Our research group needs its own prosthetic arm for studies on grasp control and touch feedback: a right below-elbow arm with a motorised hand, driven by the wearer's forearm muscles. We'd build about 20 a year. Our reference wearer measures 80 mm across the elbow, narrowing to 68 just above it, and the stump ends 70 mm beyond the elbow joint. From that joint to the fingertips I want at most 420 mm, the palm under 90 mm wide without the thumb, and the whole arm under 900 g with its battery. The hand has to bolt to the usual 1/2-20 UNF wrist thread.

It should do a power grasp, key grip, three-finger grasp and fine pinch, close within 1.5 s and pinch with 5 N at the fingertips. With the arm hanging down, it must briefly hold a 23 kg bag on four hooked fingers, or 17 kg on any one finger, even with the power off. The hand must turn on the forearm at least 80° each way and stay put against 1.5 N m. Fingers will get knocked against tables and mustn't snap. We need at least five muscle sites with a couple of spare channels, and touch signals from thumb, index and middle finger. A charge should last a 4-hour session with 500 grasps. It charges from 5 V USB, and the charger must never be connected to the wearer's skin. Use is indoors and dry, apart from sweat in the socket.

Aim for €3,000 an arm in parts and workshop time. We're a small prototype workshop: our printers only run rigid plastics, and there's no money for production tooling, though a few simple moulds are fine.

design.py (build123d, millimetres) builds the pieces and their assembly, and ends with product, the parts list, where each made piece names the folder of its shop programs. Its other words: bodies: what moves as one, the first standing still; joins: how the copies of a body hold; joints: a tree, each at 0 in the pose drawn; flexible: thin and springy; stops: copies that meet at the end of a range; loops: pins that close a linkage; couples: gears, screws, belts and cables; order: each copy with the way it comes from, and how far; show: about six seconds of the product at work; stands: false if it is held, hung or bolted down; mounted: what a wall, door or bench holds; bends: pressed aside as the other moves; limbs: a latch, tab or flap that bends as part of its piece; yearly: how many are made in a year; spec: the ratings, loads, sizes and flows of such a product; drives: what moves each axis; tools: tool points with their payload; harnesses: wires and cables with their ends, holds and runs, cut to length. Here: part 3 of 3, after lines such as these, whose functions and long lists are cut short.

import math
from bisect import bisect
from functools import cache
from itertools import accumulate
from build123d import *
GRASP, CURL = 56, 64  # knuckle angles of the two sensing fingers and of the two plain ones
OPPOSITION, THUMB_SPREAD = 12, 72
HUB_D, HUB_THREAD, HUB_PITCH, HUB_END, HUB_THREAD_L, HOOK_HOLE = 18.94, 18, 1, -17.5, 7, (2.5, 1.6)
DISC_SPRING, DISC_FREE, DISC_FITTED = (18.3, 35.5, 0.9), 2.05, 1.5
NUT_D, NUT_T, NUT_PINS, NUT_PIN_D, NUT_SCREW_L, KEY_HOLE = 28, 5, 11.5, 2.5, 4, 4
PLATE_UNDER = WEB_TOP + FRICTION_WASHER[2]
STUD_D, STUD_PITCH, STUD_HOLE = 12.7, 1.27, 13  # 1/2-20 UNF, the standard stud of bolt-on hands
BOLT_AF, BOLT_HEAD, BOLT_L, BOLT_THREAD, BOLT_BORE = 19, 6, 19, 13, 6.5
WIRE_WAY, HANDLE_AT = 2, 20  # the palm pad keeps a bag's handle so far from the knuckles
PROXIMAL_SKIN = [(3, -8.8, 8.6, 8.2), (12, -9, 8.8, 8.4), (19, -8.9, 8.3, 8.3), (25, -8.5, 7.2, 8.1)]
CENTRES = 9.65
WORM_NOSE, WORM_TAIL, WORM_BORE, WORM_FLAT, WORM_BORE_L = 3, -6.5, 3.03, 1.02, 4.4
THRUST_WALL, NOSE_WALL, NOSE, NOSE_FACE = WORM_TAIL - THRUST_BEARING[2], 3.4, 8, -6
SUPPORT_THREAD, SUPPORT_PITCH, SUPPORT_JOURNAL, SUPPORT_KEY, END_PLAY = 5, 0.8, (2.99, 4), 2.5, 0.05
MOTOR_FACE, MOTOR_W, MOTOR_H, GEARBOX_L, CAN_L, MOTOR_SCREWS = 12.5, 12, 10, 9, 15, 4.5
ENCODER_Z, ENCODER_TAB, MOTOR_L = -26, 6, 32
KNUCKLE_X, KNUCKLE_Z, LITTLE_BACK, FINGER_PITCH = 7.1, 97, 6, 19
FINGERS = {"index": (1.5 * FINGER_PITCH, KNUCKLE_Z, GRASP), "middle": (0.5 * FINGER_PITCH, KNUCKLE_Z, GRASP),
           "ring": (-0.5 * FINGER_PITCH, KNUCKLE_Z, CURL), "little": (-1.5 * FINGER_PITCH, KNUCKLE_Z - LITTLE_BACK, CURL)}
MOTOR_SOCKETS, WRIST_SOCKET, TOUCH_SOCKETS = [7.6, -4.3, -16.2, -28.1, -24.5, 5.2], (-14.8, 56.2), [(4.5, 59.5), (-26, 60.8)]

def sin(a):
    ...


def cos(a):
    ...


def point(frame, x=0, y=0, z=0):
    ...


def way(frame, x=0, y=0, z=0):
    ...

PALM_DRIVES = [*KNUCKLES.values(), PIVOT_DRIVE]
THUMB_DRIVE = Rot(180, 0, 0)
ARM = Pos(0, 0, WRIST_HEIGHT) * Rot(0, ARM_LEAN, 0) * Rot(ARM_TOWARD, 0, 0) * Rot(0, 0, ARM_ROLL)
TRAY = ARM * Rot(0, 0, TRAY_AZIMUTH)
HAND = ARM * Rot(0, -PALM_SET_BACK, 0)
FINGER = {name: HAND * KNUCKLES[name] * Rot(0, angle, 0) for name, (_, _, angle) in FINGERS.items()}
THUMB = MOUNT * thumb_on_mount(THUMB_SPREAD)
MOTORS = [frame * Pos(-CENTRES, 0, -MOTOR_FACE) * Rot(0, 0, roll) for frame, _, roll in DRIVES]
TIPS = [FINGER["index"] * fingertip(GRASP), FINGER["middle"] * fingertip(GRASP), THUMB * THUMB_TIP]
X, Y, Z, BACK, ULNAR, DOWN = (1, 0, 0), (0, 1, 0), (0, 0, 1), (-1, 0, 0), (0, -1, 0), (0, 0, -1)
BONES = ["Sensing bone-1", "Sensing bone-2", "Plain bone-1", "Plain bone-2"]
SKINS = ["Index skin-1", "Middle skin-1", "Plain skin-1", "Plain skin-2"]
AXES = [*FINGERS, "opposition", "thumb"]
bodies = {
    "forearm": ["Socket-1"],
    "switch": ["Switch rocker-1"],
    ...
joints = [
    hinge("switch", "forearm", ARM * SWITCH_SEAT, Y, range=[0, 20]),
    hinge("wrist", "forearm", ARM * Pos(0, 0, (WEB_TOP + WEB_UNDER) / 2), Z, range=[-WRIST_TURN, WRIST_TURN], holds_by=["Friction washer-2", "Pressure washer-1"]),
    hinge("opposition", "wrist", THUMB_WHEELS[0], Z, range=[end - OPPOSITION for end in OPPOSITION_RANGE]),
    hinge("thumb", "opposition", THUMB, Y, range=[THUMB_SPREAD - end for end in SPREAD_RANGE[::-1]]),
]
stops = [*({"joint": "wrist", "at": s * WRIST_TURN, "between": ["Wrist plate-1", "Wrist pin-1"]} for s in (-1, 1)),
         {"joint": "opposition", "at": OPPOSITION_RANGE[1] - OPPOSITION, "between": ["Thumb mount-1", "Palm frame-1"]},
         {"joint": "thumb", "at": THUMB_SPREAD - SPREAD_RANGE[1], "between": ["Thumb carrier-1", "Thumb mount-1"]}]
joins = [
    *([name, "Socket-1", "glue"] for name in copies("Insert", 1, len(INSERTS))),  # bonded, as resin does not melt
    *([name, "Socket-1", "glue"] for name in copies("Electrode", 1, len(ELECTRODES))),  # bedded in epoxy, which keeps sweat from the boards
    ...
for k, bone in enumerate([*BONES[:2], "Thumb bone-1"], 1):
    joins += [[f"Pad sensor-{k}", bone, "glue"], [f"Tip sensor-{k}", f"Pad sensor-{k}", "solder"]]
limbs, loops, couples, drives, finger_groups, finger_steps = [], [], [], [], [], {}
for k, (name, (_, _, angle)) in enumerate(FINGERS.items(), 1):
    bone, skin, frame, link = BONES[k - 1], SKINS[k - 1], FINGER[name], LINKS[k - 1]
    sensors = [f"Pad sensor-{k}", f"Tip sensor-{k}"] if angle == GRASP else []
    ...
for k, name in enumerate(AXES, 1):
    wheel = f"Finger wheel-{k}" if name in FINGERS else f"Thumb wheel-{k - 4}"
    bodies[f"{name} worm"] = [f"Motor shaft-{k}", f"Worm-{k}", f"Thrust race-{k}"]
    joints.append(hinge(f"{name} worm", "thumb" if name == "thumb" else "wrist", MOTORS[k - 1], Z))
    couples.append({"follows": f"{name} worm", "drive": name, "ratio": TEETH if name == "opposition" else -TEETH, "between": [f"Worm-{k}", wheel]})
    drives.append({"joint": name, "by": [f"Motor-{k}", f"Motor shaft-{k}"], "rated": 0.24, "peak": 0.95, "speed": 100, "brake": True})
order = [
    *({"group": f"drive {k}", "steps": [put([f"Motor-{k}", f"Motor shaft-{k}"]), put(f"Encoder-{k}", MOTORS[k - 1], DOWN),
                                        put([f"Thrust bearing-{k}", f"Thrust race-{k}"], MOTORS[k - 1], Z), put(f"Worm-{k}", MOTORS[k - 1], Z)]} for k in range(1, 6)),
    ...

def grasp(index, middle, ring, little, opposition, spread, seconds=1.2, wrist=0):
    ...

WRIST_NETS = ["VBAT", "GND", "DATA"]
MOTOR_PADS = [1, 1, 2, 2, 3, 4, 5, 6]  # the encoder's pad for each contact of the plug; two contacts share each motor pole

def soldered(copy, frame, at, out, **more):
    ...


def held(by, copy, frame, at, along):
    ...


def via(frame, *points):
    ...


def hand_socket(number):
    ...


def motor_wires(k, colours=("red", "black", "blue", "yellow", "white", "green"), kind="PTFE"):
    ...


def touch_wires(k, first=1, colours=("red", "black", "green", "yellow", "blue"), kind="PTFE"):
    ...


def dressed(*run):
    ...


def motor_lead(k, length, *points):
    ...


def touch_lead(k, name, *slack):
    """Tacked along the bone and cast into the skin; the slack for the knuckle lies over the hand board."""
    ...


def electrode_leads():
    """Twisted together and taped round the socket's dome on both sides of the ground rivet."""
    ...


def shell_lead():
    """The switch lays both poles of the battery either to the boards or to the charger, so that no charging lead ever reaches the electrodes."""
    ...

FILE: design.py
# Rails
#   VBAT   7.4 V, battery > switch > 4 A slow fuse > wrist cable, on contacts of 6 A and more; 2.3 A with six motors at rated torque.
#          The controller reads each bridge's shunt and keeps their sum to 4 A, so the digits reach full grip three at a time
#   CHARGE 8.4 V 0.5 A, USB charger > switch > battery, only while the switch is off
#   +3V3   a regulator on each board: 65 mA for the hand's controller, encoders and touch sensors, 30 mA for the classifier; +3V3A 5 mA for the converter
# Motors 1 to 6: one DRV8833 bridge each, limited to 1.5 A (0.75 A a contact) and 6 V mean, by J1 to J6, which also bring their encoders to the controller
# Touch sensors: J7, J8 and J6. Electrodes: J4 of the signal board. The switch cuts all drives; the worms then hold, so no brake needs an output
harnesses = [
    motor_lead(1, 40, (-6, 28.5, 47), (-0.8, 24, 42), (-0.6, 14, 39.8), (2, MOTOR_SOCKETS[0], 40.2)),
    *(motor_lead(k, length, (-5.8, FINGERS[name][0] - 1, FINGERS[name][1] - 50), (-2.6, (FINGERS[name][0] + MOTOR_SOCKETS[k - 1]) / 2, 40), (1.5, MOTOR_SOCKETS[k - 1], 40.2))
      for k, name, length in ((2, "middle", 34), (3, "ring", 30), (4, "little", 27))),
    motor_lead(5, 21, (6.6, -26.5, 32), (7.4, MOTOR_SOCKETS[4], 38)),
    touch_lead(1, "index", (10, 27, 74), (10, 22, 63)),
    touch_lead(2, "middle", (10.5, 2, 74), (10.5, -8, 62)),
    {"name": "Thumb lead", "after": "Thumb screw-2",  # built into the thumb, which lies beside the hand until the palm is shut
     "ends": {"board": hand_socket(6) | {"after": "Board screw-1"}, "motor": soldered("Encoder-6", MOTORS[5], (-5.6, 0, ENCODER_Z), (-0.25, 0, 1), pitch=1.2),
              "sensor": {"board": "Pad sensor-3", "ref": "J1", "out": way(TIPS[2], 0.7, 0, -1)}},
     "holds": {"palm": {"tie": "Palm frame-1", "at": point(HAND, 13, 9.2, 27.2), "along": way(HAND, *X), "after": "Board screw-1"}, "thumb": held("glue", "Motor-6", THUMB, (-2.75, 1.5, 16), Z)},
     "runs": [["board", 22, point(HAND, 7.7, 7, 33), "palm", 90, *via(HAND, (22, 12, 29.5), (35, 11.5, 31.5), (41, 14, 41), (40, 16, 52), (39, 19, 61)), "thumb"],
              dressed("thumb", 0, point(THUMB, -3, 1.5, 32), "motor"), dressed("thumb", 0, *via(THUMB, (-2.3, -1.5, 28), (-2.2, -1, 44)), "sensor")],
     "wires": motor_wires(6, ("blue", "green", "yellow", "blue", "yellow", "green"), "silicone") + touch_wires(3, len(MOTOR_PADS) + 1, ("yellow", "green", "blue", "yellow", "blue"), "silicone")},
    {"name": "Wrist cable", "after": "Board screw-1",
     "ends": {"hand": {"board": "Hand board-1", "ref": "J9"}, "arm": {"board": "Signal board-1", "ref": "J3", "fitted_in_place": True}},
     "holds": {"tie": {"tie": "Palm frame-1", "at": point(HAND, 5.6, -2.3, 20), "along": way(HAND, -0.42, 0.28, -1)}},
     "runs": [["hand", 23, "tie", 124, *via(ARM, (0, 0, 10), (0, 0, -17)), *via(TRAY, (3, 7, -26), (-4, 13, -29), (-12, 5, -31), (-6, -7, -32), (8, -8, -34)), "arm"]],
     "wires": [[net, f"hand.{pin}", f"arm.{pin}", f"{wire} silicone", amps]
               for pin, (net, wire, amps) in enumerate(zip(WRIST_NETS, ("AWG20 red", "AWG20 black", "AWG22 white"), (4, 4, 0.01)), 1)]},
    electrode_leads(),
    shell_lead(),
]

# ---------------------------------------------------------------- Product

GEARMOTOR = "micro metal gear motor 10 x 12, 100:1, carbon brushes, 6 V, 330 rpm, 0.16 N m and 1.5 A at stall"
SWITCH = "miniature snap-in rocker for a 19.2 x 13 hole in a 2.4 mm panel, two-pole changeover switch, 6 A 250 V"
THRUST = "thrust ball bearing F3-8M, 3 x 8 x 3.5"


def made(folder, material, finish, **more):
    return {"folder": folder, "material": material, "finish": finish, **more}


def thread(male, d, pitch, z0, z1, frame=Pos()):
    return {"male": male, "d": d, "pitch": pitch, "from": point(frame, z=z0), "to": point(frame, z=z1)}


def hooked(name, newtons):
    """A bag's handle under a finger's first phalanx."""
    along = (HANDLE_AT - PROXIMAL_SKIN[2][2] * cos(FINGERS[name][2])) / sin(FINGERS[name][2])
    return {"on": BONES[AXES.index(name)], "newtons": newtons, "way": way(HAND, *Z), "at": point(FINGER[name], PROXIMAL_SKIN[2][2], 0, along)}


def support_threads(*frames):
    return [thread(False, SUPPORT_THREAD, SUPPORT_PITCH, NOSE, NOSE_WALL, frame * Pos(-CENTRES, 0, 0)) for frame in frames]


product = {
    "name": "Myoelectric below-elbow prosthesis with a compliant six-motor hand",
    "yearly": 20,
    "pieces": {
        "Socket": made("socket", "resin", "clear"),
        "Electrode": {"bought": "RIVET 4x2.5", "material": "copper", "finish": "nickel"},
        "Insert": {"bought": "INSERT M2x4"},
        "Tray": made("tray", "PA12", "white plastic"),
        "Battery pad": made("battery_pad", "foam", "black foam"),
        "Battery": {"bought": "lithium polymer pack of two 104050 cells, 7.4 V, 2200 mAh, 54 x 40 x 20, with protection, balancer, thermistor and XT30 socket",
                    "finish": "#2f62b0 plastic", "grams": 88},
        "Signal board": made("signal_board", "FR4", "green plastic"),
        "Shell": made("shell", "PA12", "#c4c2c2 paint"),
        "Shell screw": {"bought": "ISO10642 M2x6", "finish": "stainless steel"},
        "Switch": {"bought": SWITCH, "material": "pa6", "finish": "black plastic", "grams": 2.5},
        "Switch rocker": {"bought": SWITCH, "material": "pc", "finish": "black plastic", "grams": 0.6},
        "Charger": {"bought": "micro USB charger module for two lithium cells, 5 V in, 8.4 V 0.5 A out", "finish": "green plastic", "grams": 2},
        "Collar": made("collar", "aluminium 6061-T6", "black anodised"),
        "Wrist hub": made("wrist_hub", "brass C360", "brass",
                          threads=[thread(False, STUD_D, STUD_PITCH, PLATE_UNDER, HUB_END), thread(True, HUB_THREAD, HUB_PITCH, HUB_END, HUB_END + HUB_THREAD_L)]),
        "Friction washer": made("friction_washer", "acetal (POM)", "black plastic"),
        "Pressure washer": made("pressure_washer", "stainless steel 304", "stainless steel"),
        "Disc spring": {"bought": f"disc spring DIN 2093 C, 35.5 x 18.3 x 0.9, {DISC_FREE} free, 830 N", "material": "spring steel", "finish": "blackened steel"},
        "Wrist nut": made("wrist_nut", "stainless steel 303", "stainless steel", threads=[thread(False, HUB_THREAD, HUB_PITCH, 0, NUT_T)]),
        "Nut screw": {"bought": "ISO4026 M3x4", "material": "brass", "finish": "brass"},
        "Wrist plate": made("wrist_plate", "stainless steel 304", "stainless steel"),
        "Wrist pin": {"bought": "ISO2338 3x6"},
        "Wrist holder": made("wrist_holder", "PA12", "black plastic"),
        "Wrist bolt": made("wrist_bolt", "stainless steel 303", "stainless steel", threads=[thread(True, STUD_D, STUD_PITCH, -BOLT_L, BOLT_THREAD - BOLT_L)]),
        "Palm frame": made("palm_frame", "PA12", "black plastic", threads=support_threads(*PALM_DRIVES)),
        "Front palm": made("front_palm", "PA12", "black plastic"),
        "Palm pad": made("palm_pad", "silicone", "black rubber"),
        "Palm screw": {"bought": "TAPPING 2.2x16", "finish": "stainless steel"},
        "Hand board": made("hand_board", "FR4", "green plastic"),
        "Board screw": {"bought": "TAPPING 2.2x6.5"},
        "Motor": {"bought": GEARMOTOR, "material": "steel", "finish": "zinc steel", "grams": 8.3,
                  "threads": [{"male": False, "d": 1.6, "pitch": 0.35, "from": [0, s * MOTOR_SCREWS, 0], "to": [0, s * MOTOR_SCREWS, -1.5]} for s in (-1, 1)]},
        "Motor shaft": {"bought": GEARMOTOR, "material": "steel", "finish": "steel", "grams": 1.2},
        "Encoder": {"bought": "magnetic quadrature encoder board for micro gear motors, 12 counts, 3.3 V", "material": "FR4", "finish": "green plastic", "grams": 1},
        "Worm": made("worm", "alloy steel 42CrMo4", "steel"),
        "Thrust bearing": {"bought": THRUST, "material": "steel", "finish": "steel", "grams": 0.55},
        "Thrust race": {"bought": THRUST, "material": "steel", "finish": "steel", "grams": 0.3},
        "Set screw": {"bought": "ISO4026 M3x3"},
        "Support pin": made("support_pin", "phosphor bronze", "bronze", threads=[thread(True, SUPPORT_THREAD, SUPPORT_PITCH, WORM_NOSE + END_PLAY, NOSE)]),
        "Bush": {"bought": "flanged plain bush 4 x 5.5 x 4, flange 9.5, plastic", "material": "filled pa6 with solid lubricant", "finish": "dark grey plastic", "grams": 0.12},
        "Finger wheel": made("finger_wheel", "phosphor bronze", "bronze"),
        "Wheel pin": {"bought": "ISO2338 1.5x10"},
        "Knuckle shaft": made("knuckle_shaft", "stainless steel 17-4 PH H1025", "stainless steel"),
        "Knuckle screw": {"bought": "ISO7380 M2.5x3", "finish": "stainless steel"},
        "Knuckle clip": {"bought": "DIN6799 3.2", "flexible": True},
        "Root plate": made("root_plate", "stainless spring steel 301", "stainless steel"),
        "Sensing bone": made("sensing_bone", "TPE", "black plastic"),
        "Plain bone": made("plain_bone", "TPE", "black plastic"),
        "Index skin": made("sensing_skin", "silicone", "#c9c5bc plastic"),
        "Middle skin": made("sensing_skin", "silicone", "#3a3e47 plastic"),
        "Plain skin": made("plain_skin", "silicone", "#3a3e47 plastic"),
        "Flat leaf": made("flat_leaf", "spring steel", "blued steel"),
        "Inner leaf": made("inner_leaf", "spring steel", "blued steel"),
        "Outer leaf": made("outer_leaf", "spring steel", "blued steel"),
        "Anchor pin": {"bought": "coiled spring pin ISO 8751 2 x 5", "material": "spring steel", "finish": "steel"},
        "Link pin": {"bought": "ISO2338 2x10"},
        "Pad sensor": made("pad_sensor", "FR4", "green plastic"),
        "Tip sensor": made("tip_sensor", "FR4", "green plastic"),
        "Thumb mount": made("thumb_mount", "aluminium 6061-T6", "aluminium"),
        "Thumb wheel": made("thumb_wheel", "phosphor bronze", "bronze"),
        "Opposition pivot": made("opposition_pivot", "stainless steel 303", "stainless steel"),
        "Thumb shaft": made("thumb_shaft", "stainless steel 303", "stainless steel"),
        "Thumb carrier": made("thumb_carrier", "PA12", "black plastic"),
        "Thumb nose": made("thumb_nose", "PA12", "black plastic", threads=support_threads(THUMB_DRIVE)),
        "Motor screw": {"bought": "ISO7045 M1.6x2.5"},
        "Thumb bone": made("thumb_bone", "TPE", "black plastic"),
        "Thumb skin": made("thumb_skin", "silicone", "#c9c5bc plastic"),
        "Thumb insert": {"bought": "INSERT M2x3"},
        "Thumb screw": {"bought": "ISO7045 M2x5", "finish": "stainless steel"},
    },
    "bodies": bodies,
    "joins": joins,
    "joints": joints,
    "stops": stops,
    "limbs": limbs,
    "bends": [list(pair) for pair in zip(SKINS, BONES)],  # the mesh squeezes the silicone in its cells aside
    "loops": loops,
    "couples": couples,
    "drives": drives,
    # The 23 kg are a hook load, which the locked worms hold and no motor lifts; the loads of the spec lay it on the fingers
    "tools": [{"on": "Palm frame-1", "at": point(HAND, 25, 0, KNUCKLE_Z - 15), "payload_kg": 23}],
    "harnesses": harnesses,
    "order": order,
    "show": [grasp(-8, -8, -8, -8, 75, 80),  # open hand
             grasp(45, 70, 70, 70, 55, -7, 1.4),  # key grip
             grasp(85, 85, 85, 85, 60, 35, 0.8),  # power grasp
             grasp(10, 10, 10, 10, 0, 70, wrist=40),  # the wrist is set by the other hand
             grasp(50, 50, 85, 85, -3.5, 33.4),  # three-finger grasp
             grasp(48, 0, 10, 10, 3, 34.7),  # fine pinch
             grasp(GRASP, GRASP, CURL, CURL, OPPOSITION, THUMB_SPREAD, 0.9)],
    "stands": False,
    "mounted": ["Socket-1"],
    "spec": {"grams": 720, "volts": 7.4,
             "loads": [*(hooked(name, 226 / 4) for name in FINGERS), hooked("middle", 167), {"joint": "middle", "newton_metres": 3.3},
                       {"on": "Palm frame-1", "newtons": 226, "way": way(HAND, *Z), "at": point(HAND, KNUCKLE_X + HANDLE_AT, 0, KNUCKLE_Z)}]},
}
